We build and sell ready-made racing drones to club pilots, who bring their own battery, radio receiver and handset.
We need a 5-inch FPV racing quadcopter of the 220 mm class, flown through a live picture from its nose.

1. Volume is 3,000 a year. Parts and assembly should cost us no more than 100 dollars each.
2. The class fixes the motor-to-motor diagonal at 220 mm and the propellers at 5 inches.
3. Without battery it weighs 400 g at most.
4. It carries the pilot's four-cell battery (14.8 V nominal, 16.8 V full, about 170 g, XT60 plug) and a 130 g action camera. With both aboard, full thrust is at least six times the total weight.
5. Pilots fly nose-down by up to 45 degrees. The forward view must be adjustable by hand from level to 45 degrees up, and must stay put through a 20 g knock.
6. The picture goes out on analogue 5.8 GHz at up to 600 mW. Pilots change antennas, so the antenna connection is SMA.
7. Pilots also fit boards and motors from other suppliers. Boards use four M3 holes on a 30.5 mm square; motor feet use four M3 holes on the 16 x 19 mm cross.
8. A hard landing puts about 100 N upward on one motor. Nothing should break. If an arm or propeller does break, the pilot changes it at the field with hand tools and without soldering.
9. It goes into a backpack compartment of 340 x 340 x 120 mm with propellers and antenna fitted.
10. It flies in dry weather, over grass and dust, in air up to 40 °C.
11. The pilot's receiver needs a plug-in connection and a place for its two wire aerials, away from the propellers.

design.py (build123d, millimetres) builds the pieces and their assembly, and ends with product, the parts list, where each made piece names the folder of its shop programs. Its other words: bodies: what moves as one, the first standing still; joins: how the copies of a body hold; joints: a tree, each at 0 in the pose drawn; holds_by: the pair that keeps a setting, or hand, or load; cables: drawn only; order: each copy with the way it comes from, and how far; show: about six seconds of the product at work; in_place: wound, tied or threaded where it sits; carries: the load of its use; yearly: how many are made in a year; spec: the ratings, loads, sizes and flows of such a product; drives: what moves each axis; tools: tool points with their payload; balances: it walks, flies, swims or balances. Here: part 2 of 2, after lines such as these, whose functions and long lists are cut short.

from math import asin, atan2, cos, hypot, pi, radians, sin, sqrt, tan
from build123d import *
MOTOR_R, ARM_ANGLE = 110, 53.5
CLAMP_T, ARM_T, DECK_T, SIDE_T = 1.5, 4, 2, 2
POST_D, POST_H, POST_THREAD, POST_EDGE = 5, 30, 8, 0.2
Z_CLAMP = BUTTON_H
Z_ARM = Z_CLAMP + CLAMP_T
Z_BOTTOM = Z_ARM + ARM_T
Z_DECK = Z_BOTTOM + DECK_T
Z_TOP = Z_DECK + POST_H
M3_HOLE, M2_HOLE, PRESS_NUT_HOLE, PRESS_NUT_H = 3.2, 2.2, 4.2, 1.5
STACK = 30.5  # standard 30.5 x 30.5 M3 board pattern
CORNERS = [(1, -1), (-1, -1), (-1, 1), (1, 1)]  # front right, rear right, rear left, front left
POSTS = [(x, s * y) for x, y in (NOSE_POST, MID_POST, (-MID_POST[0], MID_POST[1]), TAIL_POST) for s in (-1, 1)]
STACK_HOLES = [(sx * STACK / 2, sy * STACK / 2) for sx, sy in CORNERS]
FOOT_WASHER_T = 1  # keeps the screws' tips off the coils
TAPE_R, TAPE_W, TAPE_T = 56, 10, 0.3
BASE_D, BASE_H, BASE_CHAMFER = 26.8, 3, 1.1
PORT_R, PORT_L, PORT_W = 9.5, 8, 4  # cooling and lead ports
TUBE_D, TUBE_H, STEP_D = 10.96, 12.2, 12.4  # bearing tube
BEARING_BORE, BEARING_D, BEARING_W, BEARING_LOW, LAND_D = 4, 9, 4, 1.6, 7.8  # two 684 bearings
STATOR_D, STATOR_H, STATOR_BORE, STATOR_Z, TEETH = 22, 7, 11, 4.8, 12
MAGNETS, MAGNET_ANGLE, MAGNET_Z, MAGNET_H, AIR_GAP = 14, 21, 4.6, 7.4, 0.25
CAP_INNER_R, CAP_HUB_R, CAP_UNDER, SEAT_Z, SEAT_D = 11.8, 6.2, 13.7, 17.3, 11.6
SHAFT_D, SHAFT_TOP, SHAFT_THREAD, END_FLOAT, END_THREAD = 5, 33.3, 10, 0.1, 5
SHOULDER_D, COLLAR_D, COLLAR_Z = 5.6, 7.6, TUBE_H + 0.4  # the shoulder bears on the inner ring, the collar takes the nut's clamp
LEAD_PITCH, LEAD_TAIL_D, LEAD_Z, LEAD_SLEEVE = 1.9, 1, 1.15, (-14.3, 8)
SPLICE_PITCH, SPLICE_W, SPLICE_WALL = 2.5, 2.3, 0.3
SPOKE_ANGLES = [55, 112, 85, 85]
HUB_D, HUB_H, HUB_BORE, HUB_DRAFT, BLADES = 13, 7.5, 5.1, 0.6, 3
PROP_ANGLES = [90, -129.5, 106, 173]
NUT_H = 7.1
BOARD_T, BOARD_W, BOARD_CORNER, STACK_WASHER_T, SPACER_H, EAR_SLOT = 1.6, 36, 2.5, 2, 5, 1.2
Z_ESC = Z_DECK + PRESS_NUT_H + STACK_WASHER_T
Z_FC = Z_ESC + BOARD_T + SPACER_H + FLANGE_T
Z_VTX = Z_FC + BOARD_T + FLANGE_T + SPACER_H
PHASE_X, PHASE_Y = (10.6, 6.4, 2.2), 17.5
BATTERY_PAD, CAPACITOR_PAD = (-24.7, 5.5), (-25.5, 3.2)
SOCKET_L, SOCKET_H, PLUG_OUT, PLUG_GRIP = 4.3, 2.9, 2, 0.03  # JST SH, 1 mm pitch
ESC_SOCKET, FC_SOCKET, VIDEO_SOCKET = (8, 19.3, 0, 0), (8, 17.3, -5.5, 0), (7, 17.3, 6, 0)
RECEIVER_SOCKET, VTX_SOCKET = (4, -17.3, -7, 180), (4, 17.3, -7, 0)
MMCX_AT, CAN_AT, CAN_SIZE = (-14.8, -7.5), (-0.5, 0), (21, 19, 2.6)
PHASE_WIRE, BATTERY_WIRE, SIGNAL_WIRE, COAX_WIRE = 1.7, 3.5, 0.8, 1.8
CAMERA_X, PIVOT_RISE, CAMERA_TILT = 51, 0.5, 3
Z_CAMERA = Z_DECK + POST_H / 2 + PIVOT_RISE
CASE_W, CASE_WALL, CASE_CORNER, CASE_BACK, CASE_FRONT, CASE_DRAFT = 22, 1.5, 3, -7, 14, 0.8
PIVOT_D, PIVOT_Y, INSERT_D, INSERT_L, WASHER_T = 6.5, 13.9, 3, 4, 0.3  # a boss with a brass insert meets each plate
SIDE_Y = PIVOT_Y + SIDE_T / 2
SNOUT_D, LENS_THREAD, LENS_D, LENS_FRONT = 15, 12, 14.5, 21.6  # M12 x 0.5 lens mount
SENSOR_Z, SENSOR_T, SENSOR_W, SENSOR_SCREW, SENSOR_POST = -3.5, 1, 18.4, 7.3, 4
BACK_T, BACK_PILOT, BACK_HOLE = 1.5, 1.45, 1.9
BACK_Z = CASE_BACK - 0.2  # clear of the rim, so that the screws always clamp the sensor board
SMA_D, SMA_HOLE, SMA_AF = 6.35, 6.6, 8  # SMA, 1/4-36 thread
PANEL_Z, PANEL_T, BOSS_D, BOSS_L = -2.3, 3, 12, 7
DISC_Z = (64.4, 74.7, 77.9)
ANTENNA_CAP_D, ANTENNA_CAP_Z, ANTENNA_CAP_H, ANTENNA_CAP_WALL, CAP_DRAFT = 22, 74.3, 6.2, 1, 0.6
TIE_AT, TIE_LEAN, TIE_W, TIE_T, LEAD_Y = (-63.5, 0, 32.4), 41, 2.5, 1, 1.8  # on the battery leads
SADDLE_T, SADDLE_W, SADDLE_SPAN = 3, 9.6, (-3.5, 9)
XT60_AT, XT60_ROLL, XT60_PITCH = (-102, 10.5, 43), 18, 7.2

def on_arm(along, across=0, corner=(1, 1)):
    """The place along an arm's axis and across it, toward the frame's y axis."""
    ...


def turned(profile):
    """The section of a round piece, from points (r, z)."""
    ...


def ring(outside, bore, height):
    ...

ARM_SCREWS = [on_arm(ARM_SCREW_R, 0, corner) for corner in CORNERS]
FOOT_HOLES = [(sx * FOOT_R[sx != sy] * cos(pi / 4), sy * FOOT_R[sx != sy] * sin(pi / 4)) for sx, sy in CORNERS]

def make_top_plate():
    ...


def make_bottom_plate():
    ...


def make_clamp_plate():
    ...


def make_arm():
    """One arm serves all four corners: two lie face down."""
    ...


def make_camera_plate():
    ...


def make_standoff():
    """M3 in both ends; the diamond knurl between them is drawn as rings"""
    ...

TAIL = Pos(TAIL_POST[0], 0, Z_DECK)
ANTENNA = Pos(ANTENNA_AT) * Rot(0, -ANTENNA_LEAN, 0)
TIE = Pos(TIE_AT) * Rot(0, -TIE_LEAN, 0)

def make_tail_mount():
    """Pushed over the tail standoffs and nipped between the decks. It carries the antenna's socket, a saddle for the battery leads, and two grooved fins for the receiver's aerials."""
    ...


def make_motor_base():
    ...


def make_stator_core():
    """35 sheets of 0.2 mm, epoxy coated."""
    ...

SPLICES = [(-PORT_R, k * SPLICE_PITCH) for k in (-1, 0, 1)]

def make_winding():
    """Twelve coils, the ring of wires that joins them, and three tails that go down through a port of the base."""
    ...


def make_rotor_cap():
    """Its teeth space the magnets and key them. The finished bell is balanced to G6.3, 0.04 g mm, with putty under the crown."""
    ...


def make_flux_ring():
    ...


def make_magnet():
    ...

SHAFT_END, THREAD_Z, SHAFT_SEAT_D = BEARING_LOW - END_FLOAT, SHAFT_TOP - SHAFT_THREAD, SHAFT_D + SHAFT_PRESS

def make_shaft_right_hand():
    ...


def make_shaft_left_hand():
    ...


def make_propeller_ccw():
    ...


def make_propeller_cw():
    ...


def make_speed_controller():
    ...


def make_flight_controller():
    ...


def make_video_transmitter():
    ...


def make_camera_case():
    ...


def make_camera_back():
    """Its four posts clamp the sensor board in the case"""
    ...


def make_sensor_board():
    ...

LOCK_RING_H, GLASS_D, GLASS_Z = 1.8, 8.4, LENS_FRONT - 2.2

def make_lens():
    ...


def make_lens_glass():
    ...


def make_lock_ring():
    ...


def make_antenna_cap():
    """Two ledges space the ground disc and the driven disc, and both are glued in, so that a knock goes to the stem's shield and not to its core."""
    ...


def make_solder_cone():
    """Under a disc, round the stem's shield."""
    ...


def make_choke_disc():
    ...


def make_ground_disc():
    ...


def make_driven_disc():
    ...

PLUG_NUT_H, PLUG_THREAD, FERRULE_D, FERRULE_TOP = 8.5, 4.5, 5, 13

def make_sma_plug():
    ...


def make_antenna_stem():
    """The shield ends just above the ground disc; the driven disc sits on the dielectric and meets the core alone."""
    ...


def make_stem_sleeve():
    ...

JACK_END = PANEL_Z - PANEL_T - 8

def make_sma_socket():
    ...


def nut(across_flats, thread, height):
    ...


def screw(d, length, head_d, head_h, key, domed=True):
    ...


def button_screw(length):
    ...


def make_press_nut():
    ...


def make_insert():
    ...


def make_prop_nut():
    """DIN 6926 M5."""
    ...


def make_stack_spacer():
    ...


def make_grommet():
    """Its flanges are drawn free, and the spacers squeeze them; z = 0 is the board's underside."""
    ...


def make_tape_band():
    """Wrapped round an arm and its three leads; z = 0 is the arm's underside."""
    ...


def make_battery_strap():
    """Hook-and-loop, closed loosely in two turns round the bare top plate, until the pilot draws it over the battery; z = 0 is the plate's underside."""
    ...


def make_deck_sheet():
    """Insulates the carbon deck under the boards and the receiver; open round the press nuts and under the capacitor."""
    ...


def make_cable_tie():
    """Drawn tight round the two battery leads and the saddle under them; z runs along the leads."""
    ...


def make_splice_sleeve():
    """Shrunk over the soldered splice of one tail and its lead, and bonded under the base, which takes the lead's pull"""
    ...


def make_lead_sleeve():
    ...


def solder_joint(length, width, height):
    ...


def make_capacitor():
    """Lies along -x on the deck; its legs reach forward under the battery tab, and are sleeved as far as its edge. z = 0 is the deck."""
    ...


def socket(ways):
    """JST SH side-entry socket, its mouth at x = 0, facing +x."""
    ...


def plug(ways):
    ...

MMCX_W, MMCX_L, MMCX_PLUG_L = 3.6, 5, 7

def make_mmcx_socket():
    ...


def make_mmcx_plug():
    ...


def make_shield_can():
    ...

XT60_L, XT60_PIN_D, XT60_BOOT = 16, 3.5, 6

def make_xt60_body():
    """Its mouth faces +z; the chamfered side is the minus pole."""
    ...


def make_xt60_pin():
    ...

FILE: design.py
def make_xt60_boot():
    with BuildPart() as part:
        revolve(turned([(2.1, 0), (2.7, 0), (2.7, -4), (2.2, -XT60_BOOT), (BATTERY_WIRE / 2, -XT60_BOOT), (BATTERY_WIRE / 2, -4), (2.1, -4)]), Axis.Z)
    return part.part


# ================================================================ places
FLIP = Rot(180, 0, 0)
HEADINGS = [atan2(*on_arm(1, 0, corner)[::-1]) * 180 / pi for corner in CORNERS]
ARMS = [Pos(0, 0, Z_ARM) * Rot(0, 0, heading) for heading in HEADINGS]
MOTORS = [arm * Pos(MOTOR_R, 0, ARM_T) for arm in ARMS]
AXES = [Pos(motor.position) for motor in MOTORS]
BELLS = [axis * Rot(0, 0, angle) for axis, angle in zip(AXES, SPOKE_ANGLES)]
PROPS = [axis * Pos(0, 0, SEAT_Z) * Rot(0, 0, angle) for axis, angle in zip(AXES, PROP_ANGLES)]
BEARINGS = [axis * Pos(0, 0, z) for axis in AXES for z in (BEARING_LOW, TUBE_H - BEARING_W)]
CAMERA = Pos(CAMERA_X, 0, Z_CAMERA) * Rot(0, 90 - CAMERA_TILT, 0)
CAMERA_SIDES = [CAMERA * Rot(-90 * s, 0, 0) for s in (-1, 1)]
XT60 = Pos(XT60_AT) * Rot(XT60_ROLL, 0, 0) * Rot(0, -90, 0)
XT60_POLES = [XT60 * Pos(0, s * XT60_PITCH / 2, 0) for s in (1, -1)]
MMCX = Pos(*MMCX_AT, Z_VTX + BOARD_T)


def on_board(connector, z):
    _, x, y, turn = connector
    return Pos(x, y, z + BOARD_T) * Rot(0, 0, turn)


STACK_LINK = [on_board(ESC_SOCKET, Z_ESC), on_board(FC_SOCKET, Z_FC)]
VIDEO_LINK, RECEIVER_LINK, VTX_LINK = on_board(VIDEO_SOCKET, Z_FC), on_board(RECEIVER_SOCKET, Z_FC), on_board(VTX_SOCKET, Z_VTX)

if __name__ == "__main__":
    arm, standoff, camera_plate, frame_screw, press_nut = make_arm(), make_standoff(), make_camera_plate(), button_screw(8), make_press_nut()
    arm_screw, stack_screw, motor_screw = button_screw(10), button_screw(30), button_screw(8)
    base, core, winding, cap, flux_ring, magnet = make_motor_base(), make_stator_core(), make_winding(), make_rotor_cap(), make_flux_ring(), make_magnet()
    outer_ring, inner_ring = ring(BEARING_D, 6, BEARING_W), ring(SHOULDER_D, BEARING_BORE, BEARING_W)
    right_shaft, left_shaft, ccw, cw, prop_nut = make_shaft_right_hand(), make_shaft_left_hand(), make_propeller_ccw(), make_propeller_cw(), make_prop_nut()
    washer, shaft_screw, lead_sleeve, tape = ring(5, M2_HOLE, WASHER_T), screw(2, 4, 4, 1.6, 1.3), make_lead_sleeve(), make_tape_band()
    foot_washer, stack_washer, spacer, nylon_nut = ring(6, M3_HOLE, FOOT_WASHER_T), ring(6, M3_HOLE, STACK_WASHER_T), make_stack_spacer(), nut(5.5, 3, 2.4)
    grommet, splice_sleeve, solder_cone = make_grommet(), make_splice_sleeve(), make_solder_cone()
    phase_joint, battery_joint = solder_joint(2.8, 3, 2.2), solder_joint(4.2, 4.2, 3.8)
    socket_8, plug_8, socket_4, pin, boot = socket(8), plug(8), socket(4), make_xt60_pin(), make_xt60_boot()
    insert, camera_screw, back_screw = make_insert(), screw(2, 6, 3.8, 2, 1.5, domed=False), screw(1.7, 10, 3.2, 1.4, 1.1)
    assembly = Compound(children=[
        Pos(0, 0, Z_BOTTOM) * make_bottom_plate(),  # Bottom plate-1
        Pos(0, 0, Z_TOP) * make_top_plate(),  # Top plate-1
        Pos(0, 0, Z_CLAMP) * make_clamp_plate(),  # Clamp plate-1
        Pos(0, 0, Z_DECK) * make_deck_sheet(),  # Deck sheet-1
        Pos(0, 0, Z_TOP) * make_battery_strap(),  # Battery strap-1
        *[place * (Pos() if sx == sy else Pos(0, 0, ARM_T) * FLIP) * arm for place, (sx, sy) in zip(ARMS, CORNERS)],  # Arm
        *[Pos(x, y, Z_DECK) * press_nut for x, y in ARM_SCREWS + STACK_HOLES],  # Press nut
        *[Pos(x, y, Z_CLAMP) * FLIP * arm_screw for x, y in ARM_SCREWS],  # Arm screw
        *[Pos(x, y, Z_CLAMP) * FLIP * stack_screw for x, y in STACK_HOLES],  # Stack screw
        *[Pos(x, y, Z_DECK) * standoff for x, y in POSTS],  # Standoff
        *[Pos(x, y, Z_BOTTOM) * FLIP * frame_screw for x, y in POSTS],  # Frame screw
        *[Pos(x, y, Z_TOP + DECK_T) * frame_screw for x, y in POSTS],  # Frame screw
        *[Pos(CAMERA_X, s * SIDE_Y + SIDE_T / 2, Z_DECK + POST_H / 2) * Rot(90, 0, 0) * camera_plate for s in (-1, 1)],  # Camera plate
        TAIL * make_tail_mount(),  # Tail mount-1
        *[motor * base for motor in MOTORS],  # Motor base
        *[motor * core for motor in MOTORS],  # Stator core
        *[motor * winding for motor in MOTORS],  # Stator winding
        *[place * outer_ring for place in BEARINGS],  # Bearing outer ring
        *[place * inner_ring for place in BEARINGS],  # Bearing inner ring
        *[bell * cap for bell in BELLS],  # Rotor cap
        *[bell * flux_ring for bell in BELLS],  # Flux ring
        *[bell * Rot(0, 0, k * 360 / MAGNETS) * magnet for bell in BELLS for k in range(MAGNETS)],  # Magnet
        *[bell * right_shaft for bell in BELLS[0::2]],  # Shaft right-hand
        *[bell * left_shaft for bell in BELLS[1::2]],  # Shaft left-hand
        *[axis * Pos(0, 0, SHAFT_END) * FLIP * washer for axis in AXES],  # Washer
        *[axis * Pos(0, 0, SHAFT_END - WASHER_T) * FLIP * shaft_screw for axis in AXES],  # Shaft screw
        *[motor * Pos(x, y, -ARM_T) * FLIP * foot_washer for motor in MOTORS for x, y in FOOT_HOLES],  # Motor washer
        *[motor * Pos(x, y, -ARM_T - FOOT_WASHER_T) * FLIP * motor_screw for motor in MOTORS for x, y in FOOT_HOLES],  # Motor screw
        *[place * ccw for place in PROPS[0::2]],  # Propeller CCW
        *[place * cw for place in PROPS[1::2]],  # Propeller CW
        *[place * Pos(0, 0, HUB_H) * prop_nut for place in PROPS[0::2]],  # Prop nut right-hand
        *[place * Pos(0, 0, HUB_H) * prop_nut for place in PROPS[1::2]],  # Prop nut left-hand
        *[motor * Pos(x, y) * splice_sleeve for motor in MOTORS for x, y in SPLICES],  # Splice sleeve
        *[motor * lead_sleeve for motor in MOTORS],  # Lead sleeve
        *[place * tape for place in ARMS],  # Tape band
        *[Pos(x, y, Z_ESC - STACK_WASHER_T) * stack_washer for x, y in STACK_HOLES],  # Stack washer
        *[Pos(x, y, Z_FC) * grommet for x, y in STACK_HOLES],  # Damper
        Pos(0, 0, Z_ESC) * make_speed_controller(),  # Speed controller-1
        Pos(0, 0, Z_FC) * make_flight_controller(),  # Flight controller-1
        Pos(0, 0, Z_VTX) * make_video_transmitter(),  # Video transmitter-1
        *[Pos(x, y, z) * spacer for z in (Z_ESC + BOARD_T, Z_VTX - SPACER_H) for x, y in STACK_HOLES],  # Stack spacer
        *[Pos(x, y, Z_VTX + BOARD_T) * nylon_nut for x, y in STACK_HOLES],  # Stack nut
        *[Pos(sx * x, sy * PHASE_Y, Z_ESC + BOARD_T) * phase_joint for sx, sy in CORNERS for x in PHASE_X],  # Phase solder joint
        *[Pos(BATTERY_PAD[0], s * BATTERY_PAD[1], Z_ESC + BOARD_T) * battery_joint for s in (1, -1)],  # Battery solder joint
        Pos(0, 0, Z_DECK) * make_capacitor(),  # Capacitor-1
        *[place * socket_8 for place in STACK_LINK],  # Socket 8-way
        *[place * plug_8 for place in STACK_LINK],  # Plug 8-way
        VIDEO_LINK * socket(7),  # Socket 7-way-1
        VIDEO_LINK * plug(7),  # Plug 7-way-1
        *[place * socket_4 for place in (VTX_LINK, RECEIVER_LINK)],  # Socket 4-way
        VTX_LINK * plug(4),  # Plug 4-way-1
        MMCX * make_mmcx_socket(),  # MMCX socket-1
        MMCX * make_mmcx_plug(),  # MMCX plug-1
        Pos(*CAN_AT, Z_VTX + BOARD_T) * make_shield_can(),  # Shield can-1
        TIE * make_cable_tie(),  # Cable tie-1
        XT60 * make_xt60_body(),  # XT60 body-1
        *[pole * pin for pole in XT60_POLES],  # XT60 pin
        XT60_POLES[0] * boot,  # Red boot-1
        XT60_POLES[1] * boot,  # Black boot-1
        CAMERA * make_camera_case(),  # Camera case-1
        CAMERA * make_camera_back(),  # Camera back-1
        CAMERA * make_sensor_board(),  # Sensor board-1
        CAMERA * make_lens(),  # Lens barrel-1
        CAMERA * make_lens_glass(),  # Lens glass-1
        CAMERA * Pos(0, 0, CASE_FRONT) * make_lock_ring(),  # Lens lock ring-1
        *[CAMERA * Pos(sx * SENSOR_SCREW, sy * SENSOR_SCREW, BACK_Z - BACK_T) * FLIP * back_screw for sx, sy in CORNERS],  # Camera back screw
        *[side * Pos(0, 0, PIVOT_Y) * insert for side in CAMERA_SIDES],  # Camera insert
        *[side * Pos(0, 0, SIDE_Y + SIDE_T / 2) * washer for side in CAMERA_SIDES],  # Washer
        *[side * Pos(0, 0, SIDE_Y + SIDE_T / 2 + WASHER_T) * camera_screw for side in CAMERA_SIDES],  # Camera screw
        ANTENNA * make_sma_socket(),  # SMA socket-1
        ANTENNA * Pos(0, 0, PANEL_Z) * nut(SMA_AF, SMA_D, 1.8),  # SMA nut-1
        ANTENNA * make_sma_plug(),  # SMA plug-1
        ANTENNA * make_antenna_stem(),  # Antenna stem-1
        ANTENNA * make_stem_sleeve(),  # Stem sleeve-1
        ANTENNA * Pos(0, 0, DISC_Z[0]) * make_choke_disc(),  # Choke disc-1
        ANTENNA * Pos(0, 0, DISC_Z[1]) * make_ground_disc(),  # Ground disc-1
        ANTENNA * Pos(0, 0, DISC_Z[2]) * make_driven_disc(),  # Driven disc-1
        *[ANTENNA * Pos(0, 0, z) * solder_cone for z in DISC_Z[:2]],  # Disc solder joint
        ANTENNA * Pos(0, 0, ANTENNA_CAP_Z) * make_antenna_cap(),  # Antenna cap-1
    ])


# ================================================================ cables
def spot(place, point, way=None, body="frame"):
    """A cable's point and direction, given in the coordinates of a placed piece."""
    at = (place * Pos(point)).position
    return [body, [round(v, 2) for v in at], [round(v, 3) for v in (place * Pos(Vector(point) + Vector(way))).position - at]]


def via(point, way):
    return spot(Pos(), point, way)


def phase_lead(corner, k):
    """From the winding's tail along the arm, up past the standoff, round the stack's corner spacer and out to its pad."""
    sx, sy = corner
    across, turn, inward = (1 - k) * LEAD_PITCH, 5.4 + k * LEAD_PITCH, on_arm(-1, 0, corner)
    centre, high = STACK / 2 + 0.4, Z_ESC + BOARD_T + 3.85
    return {"d": PHASE_WIRE, "finish": "black rubber", "through": [
        *(via((*on_arm(MOTOR_R - r, (1 - k) * SPLICE_PITCH, corner), Z_BOTTOM + LEAD_Z), (*inward, 0)) for r in (PORT_R + LEAD_TAIL_D / 2, LEAD_SLEEVE[1] - LEAD_SLEEVE[0] + 1)),
        *(via((*on_arm(r, across, corner), Z_BOTTOM + 0.95), (*inward, 0)) for r in (TAPE_R + 6, TAPE_R - 5)),
        via((*on_arm(42, across - 0.5, corner), Z_DECK + 2.7), (*on_arm(-1, -0.15, corner), 0.5)),
        via((sx * (centre + turn), sy * centre, high - 0.7), (0, -sy, 0.15)),
        via((sx * centre, sy * (centre - turn), high), (-sx, 0, 0)),
        via((sx * PHASE_X[k], sy * (PHASE_Y - 1.5), Z_ESC + BOARD_T + 1.1), (0, sy, -0.25))]}


def battery_lead(side, finish, bends):
    """From the speed controller's tab over the capacitor, tied on the tail mount's saddle, up through the top plate's notch and past the antenna to the plug."""
    return {"d": BATTERY_WIRE, "finish": finish, "through": [
        via((BATTERY_PAD[0] - 2.1, side * BATTERY_PAD[1], Z_ESC + BOARD_T + 2), (-1, 0, 0.3)), via((-42, side * 3, 22.8), (-1, 0, 0.25)),
        *(spot(TIE, (0, side * LEAD_Y, z), (0, 0, 1)) for z in SADDLE_SPAN), *(via(*bend) for bend in bends), spot(XT60_POLES[side < 0], (0, 0, -4), (0, 0, 1))]}


def way_of(place, ways, k, outward):
    return spot(place, (PLUG_OUT, k - (ways - 1) / 2, SOCKET_H / 2), (outward, 0, 0))


def signal(colour, *through):
    return {"d": SIGNAL_WIRE, "finish": colour + " plastic", "through": list(through)}


# The craft is sold plug-and-play, without battery, handset or receiver: the buyer's receiver has to match the buyer's handset. It plugs into the flight controller's
# rear 4-way socket (ground, 5 V, TX1, RX1) and is taped to the deck behind the capacitor, with its two aerials in the tail mount's grooves.
# The motors can't be armed without it, and are disarmed when its frames stop. There is no switch, main fuse or stop button; the XT60 plug isolates the craft.
# Supply rails:
#   VBAT  14.8 V (16.8 V full), four-cell pack, 7 A in hover, 25 A over a race, 62 A with all four motors at their rated torque, 168 A in bursts of seconds:
#         XT60 (60 A, 180 A in bursts), two 14 AWG leads, speed controller, 1000 uF, surge diode
#   VBAT on the 8-way harness, 0.5 A, behind a 1 A fuse on the speed controller
#   10 V, 15 mA on the speed controller, by a regulator: the four gate drivers; 3.3 V, 40 mA, by a step-down converter: four processors and the shunts' amplifier
#   5 V, 2 A on the flight controller, from VBAT by the 8-way harness and a blocking diode: camera, receiver socket; 3.3 V, 0.3 A: processor, inertial sensor, overlay chip
#   5 V on the video transmitter, from VBAT by the 4-way harness: amplifier, 0.3 A at 25 mW and 0.7 A at 600 mW; 3.3 V, 0.15 A: synthesiser, processor
# Each motor (25 A rated, 42 A peak): its own bridge of six 1 milliohm transistors, three 20 AWG leads; it has no brake or encoder.
# 8-way harness: VBAT, ground, current, telemetry, four motor commands. 7-way: VBAT, ground, video out, control; 5 V, ground, video in.
# Antenna: RG178 from the transmitter's MMCX socket to the SMA socket.
CABLES = [
    *(phase_lead(corner, k) for corner in CORNERS for k in range(3)),
    battery_lead(1, "#e8401c rubber", [((-78, 4.4, 45.2), (-0.9, 0.42, 0.15)), ((-91, 12.4, 45), (-0.88, 0.45, -0.1))]),
    battery_lead(-1, "black rubber", [((-78, 0, 44.6), (-0.9, 0.4, 0.1)), ((-91, 6.8, 43), (-0.93, 0.33, -0.17))]),
    *(signal(colour, way_of(STACK_LINK[0], 8, k, 1), via((28 - 0.2 * k, k - 6.3, 18), (0, -0.3, 1)), way_of(STACK_LINK[1], 8, k, -1))
      for k, colour in enumerate(("#1fa9c9", "white", "#1fa9c9", "white", "yellow", "orange", "black", "red"))),
    *(signal(colour, way_of(VIDEO_LINK, 7, k, 1), via((29, k - 3.5, 28 + 0.8 * k), (0, -1, 0.5)), way_of(VTX_LINK, 4, 3 - k, -1))
      for k, colour in enumerate(("red", "black", "yellow", "green"))),
    *(signal(colour, way_of(VIDEO_LINK, 7, 4 + k, 1), via((25.5, 7 + k, 18), (0, 0, -1)), via((31, 5 + k, 11), (1, -0.5, 0)),
             spot(CAMERA, (0, k - 1, SENSOR_Z - SENSOR_T - 4.6), (0, 0, 1), "camera"))
      for k, colour in enumerate(("red", "black", "yellow"))),  # the camera's leads hang in a loop 38 long; its full tilt asks 31
    {"d": COAX_WIRE, "finish": "#c79a82 plastic", "through": [
        spot(MMCX, (-MMCX_L / 2 - MMCX_PLUG_L, 0, MMCX_W / 2), (-1, 0, 0)), via((-50, -7, 30.5), (-1, 0, -0.3)), via((-60, -6, 24), (-0.7, 0.1, -0.7)),
        via((-68.5, -2.5, 19.5), (-1, 0.35, 0)), spot(ANTENNA, (0, 0, JACK_END), (0, 0, 1))]},
]


# ================================================================ product
def named(piece, *numbers):
    return [f"{piece}-{n}" for n in numbers]


def upto(piece, last, first=1):
    return named(piece, *range(first, last + 1))


def made(folder, material, finish, **more):
    return {"folder": folder, "material": material, "finish": finish, **more}


def bought(name, material, finish, grams, *threads):
    return {"bought": name, "material": material, "finish": finish, "grams": grams, **({"threads": list(threads)} if threads else {})}


def thread(male, d, pitch, start, end):
    start, end = ([0, 0, p] if isinstance(p, (int, float)) else list(p) for p in (start, end))
    return {"male": male, "d": d, "pitch": pitch, "from": start, "to": end}


def put(copies, way=(0, 0, 1), travel=45):
    return {"put": [copies] if isinstance(copies, str) else copies, "from": [round(v, 4) for v in way], "travel": travel}


def axis_of(place, sign=1):
    return tuple(Plane(place).z_dir * sign)


def handed(n):
    """The shaft, propeller and nut of motor n; odd motors turn anticlockwise."""
    hand, turn = ("right", "CCW") if n % 2 else ("left", "CW")
    return [f"{piece}-{(n + 1) // 2}" for piece in (f"Shaft {hand}-hand", f"Propeller {turn}", f"Prop nut {hand}-hand")]


def magnets(n):
    return upto("Magnet", n * MAGNETS, (n - 1) * MAGNETS + 1)


def splice_sleeves(n):
    return upto("Splice sleeve", 3 * n, 3 * n - 2)


def bearing(n):
    return [f"Bearing outer ring-{n}", f"Bearing inner ring-{n}"]


BELOW = (0, 0, -1)
ROTORS = {1: "front right rotor", 2: "rear right rotor", 3: "rear left rotor", 4: "front left rotor"}


def motor_steps(n):
    return [
        {"group": f"bell {n}", "steps": [put(f"Rotor cap-{n}"), put(handed(n)[0], BELOW), put(f"Flux ring-{n}", BELOW), put(magnets(n), BELOW)]},
        {"group": f"motor {n}", "steps": [put(f"Motor base-{n}"), put(bearing(2 * n - 1), BELOW), put(bearing(2 * n)), put([f"Stator core-{n}", f"Stator winding-{n}"]),
                                          *(put(copy, BELOW) for copy in splice_sleeves(n)), put(f"@bell {n}"), put(f"Washer-{n}", BELOW), put(f"Shaft screw-{n}", BELOW)]},
        put(f"@motor {n}"), put(f"Lead sleeve-{n}"), put(upto("Motor washer", 4 * n, 4 * n - 3), BELOW), put(upto("Motor screw", 4 * n, 4 * n - 3), BELOW)]


def motor_joins(n):
    return [*([copy, f"Motor base-{n}", "press"] for copy in named("Bearing outer ring", 2 * n - 1, 2 * n)),
            *([copy, f"Motor base-{n}", "glue"] for copy in (f"Stator core-{n}", *splice_sleeves(n))),
            *([copy, f"Rotor cap-{n}", how] for copy in (handed(n)[0], f"Flux ring-{n}") for how in ("press", "glue")),
            *([copy, seat, "glue"] for copy in magnets(n) for seat in (f"Flux ring-{n}", f"Rotor cap-{n}")), [f"Tape band-{n}", f"Arm-{n}", "glue"]]


def thread_locks():
    """Every steel screw in a metal thread has a removable thread lock; on the camera's it is a dry patch, as the liquid would craze the case."""
    pairs = [*((f"Motor screw-{k + 1}", f"Motor base-{k // 4 + 1}") for k in range(16)), *((f"Shaft screw-{n}", handed(n)[0]) for n in ROTORS),
             *zip(upto("Arm screw", 4) + upto("Stack screw", 4), upto("Press nut", 8)), *zip(upto("Frame screw", 16), 2 * upto("Standoff", 8)),
             *zip(upto("Camera screw", 2), upto("Camera insert", 2))]
    return [[*pair, "glue"] for pair in pairs]


CARBON, SMOKE, GUNMETAL = "#2e2f30 plastic", "#66715f plastic", "#4d5254 paint"
STATOR, LENS = "wound stator 2207, 12 slots, 2400 rpm/V, 16.8 V 42 A", "M12 x 0.5 lens, 2.5 mm"
AERIAL_LEAD, XT60_PLUG = "RG405 semi-rigid lead with SMA plug and sleeve", "XT60 battery plug 60 A, male, with boots"
SHAFT_THREADS = [thread(True, 5, 0.8, THREAD_Z, SHAFT_TOP), thread(False, 2, 0.4, SHAFT_END, SHAFT_END + END_THREAD)]
SMA_PITCH = 25.4 / 36

product = {
    "name": "5-inch FPV racing quadcopter, 220 mm",
    "yearly": 3000,
    "pieces": {
        "Bottom plate": made("bottom_plate", "carbon fibre laminate", CARBON),
        "Top plate": made("top_plate", "phenolic laminate", "#4a4c4c plastic"),
        "Clamp plate": made("clamp_plate", "carbon fibre laminate", CARBON),
        "Arm": made("arm", "carbon fibre laminate", CARBON),
        "Camera plate": made("camera_plate", "phenolic laminate", CARBON),
        "Tail mount": made("tail_mount", "PA12", "black plastic"),
        "Motor base": made("motor_base", "aluminium 7075-T6", "dark grey anodised", threads=[thread(False, 3, 0.5, (x, y, 0), (x, y, BASE_H)) for x, y in FOOT_HOLES]),
        "Rotor cap": made("rotor_cap", "aluminium 7075-T6", "dark grey anodised"),
        "Flux ring": made("flux_ring", "mild steel S235", GUNMETAL),
        "Shaft right-hand": made("shaft_right_hand", "alloy steel 42CrMo4", "steel", threads=SHAFT_THREADS),
        "Shaft left-hand": made("shaft_left_hand", "alloy steel 42CrMo4", "steel", threads=SHAFT_THREADS),
        "Propeller CCW": made("propeller_ccw", "PC", SMOKE),
        "Propeller CW": made("propeller_cw", "PC", SMOKE),
        "Speed controller": made("speed_controller", "FR4", "black plastic"),
        "Flight controller": made("flight_controller", "FR4", "black plastic"),
        "Video transmitter": made("video_transmitter", "FR4", "blue plastic"),
        "Camera case": made("camera_case", "ABS", "#7a2d96 plastic", threads=[thread(False, LENS_THREAD, 0.5, CASE_FRONT, 9.8)]),
        "Camera back": made("camera_back", "ABS", "#7a2d96 plastic"),
        "Antenna cap": made("antenna_cap", "ABS", "#33383a plastic"),
        "Choke disc": made("choke_disc", "FR4", "black plastic"),
        "Ground disc": made("ground_disc", "FR4", "black plastic"),
        "Driven disc": made("driven_disc", "FR4", "black plastic"),
        "Standoff": bought("knurled aluminium standoff M3 x 30, 5 across, female-female", "aluminium", "black anodised", 1.2,
                           thread(False, 3, 0.5, 0, POST_THREAD), thread(False, 3, 0.5, POST_H, POST_H - POST_THREAD)),
        "Press nut": {"bought": "CLINCH M3"},
        "Arm screw": {"bought": "ISO7380 M3x10", "finish": "blackened steel"},
        "Stack screw": {"bought": "ISO7380 M3x30", "finish": "blackened steel"},
        "Frame screw": {"bought": "ISO7380 M3x8", "finish": "blackened steel"},
        "Motor screw": {"bought": "ISO7380 M3x8", "finish": "blackened steel"},
        "Shaft screw": {"bought": "ISO7045 M2x4"},
        "Camera screw": {"bought": "ISO4762 M2x6", "finish": "blackened steel"},
        "Camera back screw": {"bought": "TAPPING 1.7x10"},
        "Washer": {"bought": "ISO7089 M2", "finish": "blackened steel"},
        "Camera insert": {"bought": "INSERT M2x4"},
        "Motor washer": bought("aluminium washer 3.2 x 6 x 1", "aluminium", "black anodised", 0.05),
        "Bearing outer ring": {"bought": "BEARING 684"},
        "Bearing inner ring": {"bought": "BEARING 684"},
        "Stator core": bought(STATOR, "silicon steel", "#3c5a48 paint", 8.5),
        "Stator winding": bought(STATOR, "copper", "copper", 5.5),
        "Magnet": bought("arc magnet N52H, 7.4 x 4.4 x 1.4", "neodymium", "nickel", 0.34),
        "Prop nut right-hand": bought("flanged lock nut M5, nylon insert, DIN 6926", "steel", "zinc steel", 1.9, thread(False, 5, 0.8, 0, NUT_H)),
        "Prop nut left-hand": bought("flanged lock nut M5 left-hand, nylon insert, DIN 6926", "steel", "blackened steel", 1.9, thread(False, 5, 0.8, 0, NUT_H)),
        "Splice sleeve": bought("adhesive-lined heat-shrink sleeve 3 x 8", "polyolefin", "black rubber", 0.02),
        "Lead sleeve": bought("heat-shrink sleeve 6 x 8", "polyolefin", "black rubber", 0.05),
        "Tape band": bought("PVC tape, 10 wide", "PVC", "#262626 plastic", 0.12),
        "Deck sheet": bought("self-adhesive PVC sheet 0.3, cut to shape", "PVC", "#262626 plastic", 1),
        "Battery strap": bought("hook-and-loop strap 16 x 200", "PA6", "black plastic", 3),
        "Cable tie": bought("cable tie 2.5 x 100, cut short", "PA6", "black plastic", 0.1),
        "Damper": bought("silicone stack grommet M3, 30 Shore A, for a 4 mm hole", "silicone", "black rubber", 0.06),
        "Stack washer": bought("nylon washer 3.2 x 6 x 2", "PA6", "black plastic", 0.05),
        # The lower spacers clamp the speed controller; the upper ones set the grommets' squeeze, and the nuts lock them through the transmitter
        "Stack spacer": bought("nylon hexagon standoff M3 x 5, threaded through", "PA6", "black plastic", 0.11, thread(False, 3, 0.5, 0, SPACER_H)),
        "Stack nut": bought("nylon nut M3", "PA6", "black plastic", 0.05, thread(False, 3, 0.5, 0, 2.4)),
        "Phase solder joint": bought("solder SAC305, one motor lead's joint", "tin", "bright tin", 0.09),
        "Battery solder joint": bought("solder SAC305, one battery lead's joint", "tin", "bright tin", 0.3),
        "Disc solder joint": bought("solder SAC305, one antenna disc's joint", "tin", "bright tin", 0.04),
        "Capacitor": bought("electrolytic capacitor 1000 uF 35 V, low ESR, 10 x 20, with sleeved legs", "aluminium", "#4f6b78 plastic", 2.6),
        **{f"Socket {n}-way": bought(f"JST SH socket, {n}-way, side entry", "PA6", "white plastic", 0.02 * n) for n in (4, 7, 8)},
        **{f"Plug {n}-way": bought(f"JST SH plug, {n}-way", "PA6", "white plastic", 0.015 * n) for n in (4, 7, 8)},
        "MMCX socket": bought("MMCX socket, side entry", "brass", "gold", 0.4),
        "MMCX plug": bought("MMCX plug for RG178", "brass", "gold", 0.4),
        "Shield can": bought("RF shield can 21 x 19 x 2.6", "nickel silver", "nickel", 1),
        "XT60 body": bought(XT60_PLUG, "PA6", "#f7d40a plastic", 1.6),
        "XT60 pin": bought(XT60_PLUG, "brass", "gold", 0.9),
        "Red boot": bought(XT60_PLUG, "polyolefin", "#e8401c rubber", 0.05),
        "Black boot": bought(XT60_PLUG, "polyolefin", "black rubber", 0.05),
        "Sensor board": bought("CMOS camera module, 700 lines, 5 V 0.5 W, with 3-way plug", "FR4", "black plastic", 1.5),
        "Lens barrel": bought(LENS, "aluminium", "black plastic", 2.2, thread(True, LENS_THREAD, 0.5, 3.5, CASE_FRONT + LOCK_RING_H + 0.6)),
        "Lens glass": bought(LENS, "glass", "#6b6248 glass", 1),
        "Lens lock ring": bought("lens lock ring M12 x 0.5", "aluminium", "black anodised", 0.3, thread(False, LENS_THREAD, 0.5, 0, LOCK_RING_H)),
        "SMA socket": bought("SMA bulkhead socket for RG178", "brass", "gold", 2.8, thread(True, SMA_D, SMA_PITCH, PANEL_Z - PANEL_T, PLUG_THREAD)),
        "SMA nut": bought("SMA panel nut 1/4-36", "brass", "gold", 0.35, thread(False, SMA_D, SMA_PITCH, 0, 1.8)),
        "SMA plug": bought(AERIAL_LEAD, "brass", "gold", 2.6, thread(False, SMA_D, SMA_PITCH, 0, PLUG_THREAD)),

        "Antenna stem": bought(AERIAL_LEAD, "copper", "tin", 1.5),
        "Stem sleeve": bought(AERIAL_LEAD, "polyolefin", "black rubber", 0.6),
    },
    "bodies": {
        "frame": ["Bottom plate-1"],
        **{name: [f"Rotor cap-{n}", f"Flux ring-{n}", *magnets(n), *handed(n), f"Washer-{n}", f"Shaft screw-{n}", *named("Bearing inner ring", 2 * n - 1, 2 * n)] for n, name in ROTORS.items()},
        "camera": ["Camera case-1", "Camera back-1", "Sensor board-1", "Lens barrel-1", "Lens glass-1", "Lens lock ring-1", *upto("Camera back screw", 4),
                   *upto("Camera insert", 2), *named("Washer", 5, 6), *upto("Camera screw", 2)],
    },
    "joins": [
        *([copy, "Bottom plate-1", "press"] for copy in upto("Press nut", 8)),
        *(join for n in ROTORS for join in motor_joins(n)), *thread_locks(),
        *([copy, "Speed controller-1", "solder"] for copy in (*upto("Phase solder joint", 12), *upto("Battery solder joint", 2), "Capacitor-1", "Socket 8-way-1")),
        *([copy, "Flight controller-1", "solder"] for copy in ("Socket 8-way-2", "Socket 7-way-1", "Socket 4-way-2")),
        *([copy, "Video transmitter-1", "solder"] for copy in ("Socket 4-way-1", "MMCX socket-1", "Shield can-1")),
        *([f"Plug {which}", f"Socket {which}", "press"] for which in ("8-way-1", "8-way-2", "7-way-1", "4-way-1")),
        ["MMCX plug-1", "MMCX socket-1", "press"], ["Capacitor-1", "Bottom plate-1", "glue"], ["Cable tie-1", "Tail mount-1", "tie"],
        ["Deck sheet-1", "Bottom plate-1", "glue"], ["Battery strap-1", "Top plate-1", "tie"],
        *([f"{which} disc-1", "Antenna stem-1", "solder"] for which in ("Choke", "Ground", "Driven")),
        *([f"Disc solder joint-{k}", f"{which} disc-1", "solder"] for k, which in enumerate(("Choke", "Ground"), 1)),
        *(["Antenna cap-1", f"{which} disc-1", "glue"] for which in ("Ground", "Driven")), ["Lens glass-1", "Lens barrel-1", "glue"],
        *([copy, "Camera case-1", "press"] for copy in upto("Camera insert", 2)), *(["Tail mount-1", copy, "press"] for copy in named("Standoff", 7, 8)),
    ],
    "joints": [
        *({"name": name, "type": "hinge", "on": "frame", "moves": name, "at": list((AXES[n - 1] * Pos(0, 0, STATOR_Z + STATOR_H / 2)).position), "axis": [0, 0, 1]} for n, name in ROTORS.items()),
        {"name": "camera tilt", "type": "hinge", "on": "frame", "moves": "camera", "at": [CAMERA_X, 0, Z_CAMERA], "axis": [0, -1, 0],
         "range": [-30, 57], "holds_by": ["Camera insert-1", "Camera plate-1"]},  # turned by hand, screws and all; 100 N of clamp holds 0.15 N m, a 20 g knock asks 0.013
    ],
    # 2400 rpm/V gives 0.004 N m/A. Hover takes 9,100 rpm and 0.018 N m; full throttle about 28,000 rpm, 42 A and 13 N a rotor.
    # Rated is the motor's 25 A, at 21,500 rpm; the speed controller then loses 9 W in the propellers' wash, and the pack is empty in a minute and a half
    "drives": [{"joint": name, "by": [f"Stator core-{n}", f"Flux ring-{n}"], "rated": 0.1, "peak": 0.17, "speed": 168000, "brake": False} for n, name in ROTORS.items()],
    "tools": [{"on": "Top plate-1", "at": [40, 0, Z_TOP + DECK_T], "payload_kg": 0.13}],
    "balances": True,
    "cables": CABLES,
    "order": [
        put("Bottom plate-1"), put(upto("Press nut", 8)), put("Deck sheet-1"), *(put(copy, BELOW) for copy in upto("Arm", 4)), put("Clamp plate-1", BELOW),
        put(upto("Arm screw", 4), BELOW), put(upto("Stack screw", 4), BELOW), put(upto("Standoff", 8)), put(upto("Frame screw", 8), BELOW),
        *(step for n in ROTORS for step in motor_steps(n)),
        put(upto("Stack washer", 4)),
        {"group": "speed controller", "steps": [put("Speed controller-1"), put("Socket 8-way-1"), put("Capacitor-1", BELOW), put(upto("Battery solder joint", 2))]},
        put("@speed controller"), put(["XT60 body-1", *upto("XT60 pin", 2), "Red boot-1", "Black boot-1"]),
        put(upto("Phase solder joint", 12)), {"put": upto("Tape band", 4), "in_place": "wound"},
        put("Plug 8-way-1", (1, 0, 0), 8), put(upto("Stack spacer", 4)),
        {"group": "flight controller", "steps": [put("Flight controller-1"), put(["Socket 8-way-2", "Socket 7-way-1", "Socket 4-way-2"]),
                                                 *(put(f"Damper-{k}", (sx / sqrt(2), sy / sqrt(2), 0), 10) for k, (sx, sy) in enumerate(CORNERS, 1))]},
        put("@flight controller"), put(["Plug 8-way-2", "Plug 7-way-1"], (1, 0, 0), 8), put(upto("Stack spacer", 8, 5)),
        {"group": "transmitter", "steps": [put("Video transmitter-1"), put(["Socket 4-way-1", "MMCX socket-1", "Shield can-1"])]},
        put("@transmitter"), put(upto("Stack nut", 4)), put("Plug 4-way-1", (1, 0, 0), 8), put("MMCX plug-1", (-1, 0, 0), 12),
        {"group": "camera", "steps": [
            put("Camera case-1"), put("Camera insert-1", (0, -1, 0)), put("Camera insert-2", (0, 1, 0)),
            put("Sensor board-1", axis_of(CAMERA, -1)), put("Camera back-1", axis_of(CAMERA, -1)), put(upto("Camera back screw", 4), axis_of(CAMERA, -1)),
            {"group": "lens", "steps": [put(["Lens barrel-1", "Lens glass-1"]), put("Lens lock ring-1", axis_of(CAMERA, -1))]}, put("@lens", axis_of(CAMERA))]},
        put(upto("Camera plate", 2)), put("@camera"), *(put(copy, (0, s, 0), 12) for k, s in enumerate((-1, 1), 1) for copy in (f"Washer-{4 + k}", f"Camera screw-{k}")),
        {"group": "tail", "steps": [put("Tail mount-1"), put("SMA socket-1", axis_of(ANTENNA, -1)), put("SMA nut-1", axis_of(ANTENNA))]},
        put("@tail"), {"put": ["Cable tie-1"], "in_place": "tied"}, {"group": "top", "steps": [put("Top plate-1"), put("Battery strap-1", (-1, 0, 0), 75)]}, put("@top"), put(upto("Frame screw", 16, 9)),
        {"group": "antenna", "steps": [put(["SMA plug-1", "Antenna stem-1", "Stem sleeve-1"]), *(put(copy, axis_of(ANTENNA)) for copy in (
            "Disc solder joint-1", "Choke disc-1", "Disc solder joint-2", "Ground disc-1", "Driven disc-1", "Antenna cap-1"))]},
        put("@antenna", axis_of(ANTENNA)),
        put([handed(n)[1] for n in ROTORS]), put([handed(n)[2] for n in ROTORS]),
    ],
    "show": [
        {"move": {"camera tilt": 32}, "seconds": 1},
        {"move": {name: 360 if n % 2 else -360 for n, name in ROTORS.items()}, "seconds": 1.5},
        {"move": {name: 2880 if n % 2 else -2880 for n, name in ROTORS.items()}, "seconds": 3, "steady": True},
        {"move": {"camera tilt": 0}, "seconds": 0.8},
    ],
    "carries": [{"on": ["Top plate-1"], "newtons": 24}],  # battery and action camera, 300 g, at the 8 g of full thrust
    "spec": {"grams": 390, "volts": 14.8, "mates": [["Speed controller-1", f"holes {STACK}"]]},
}
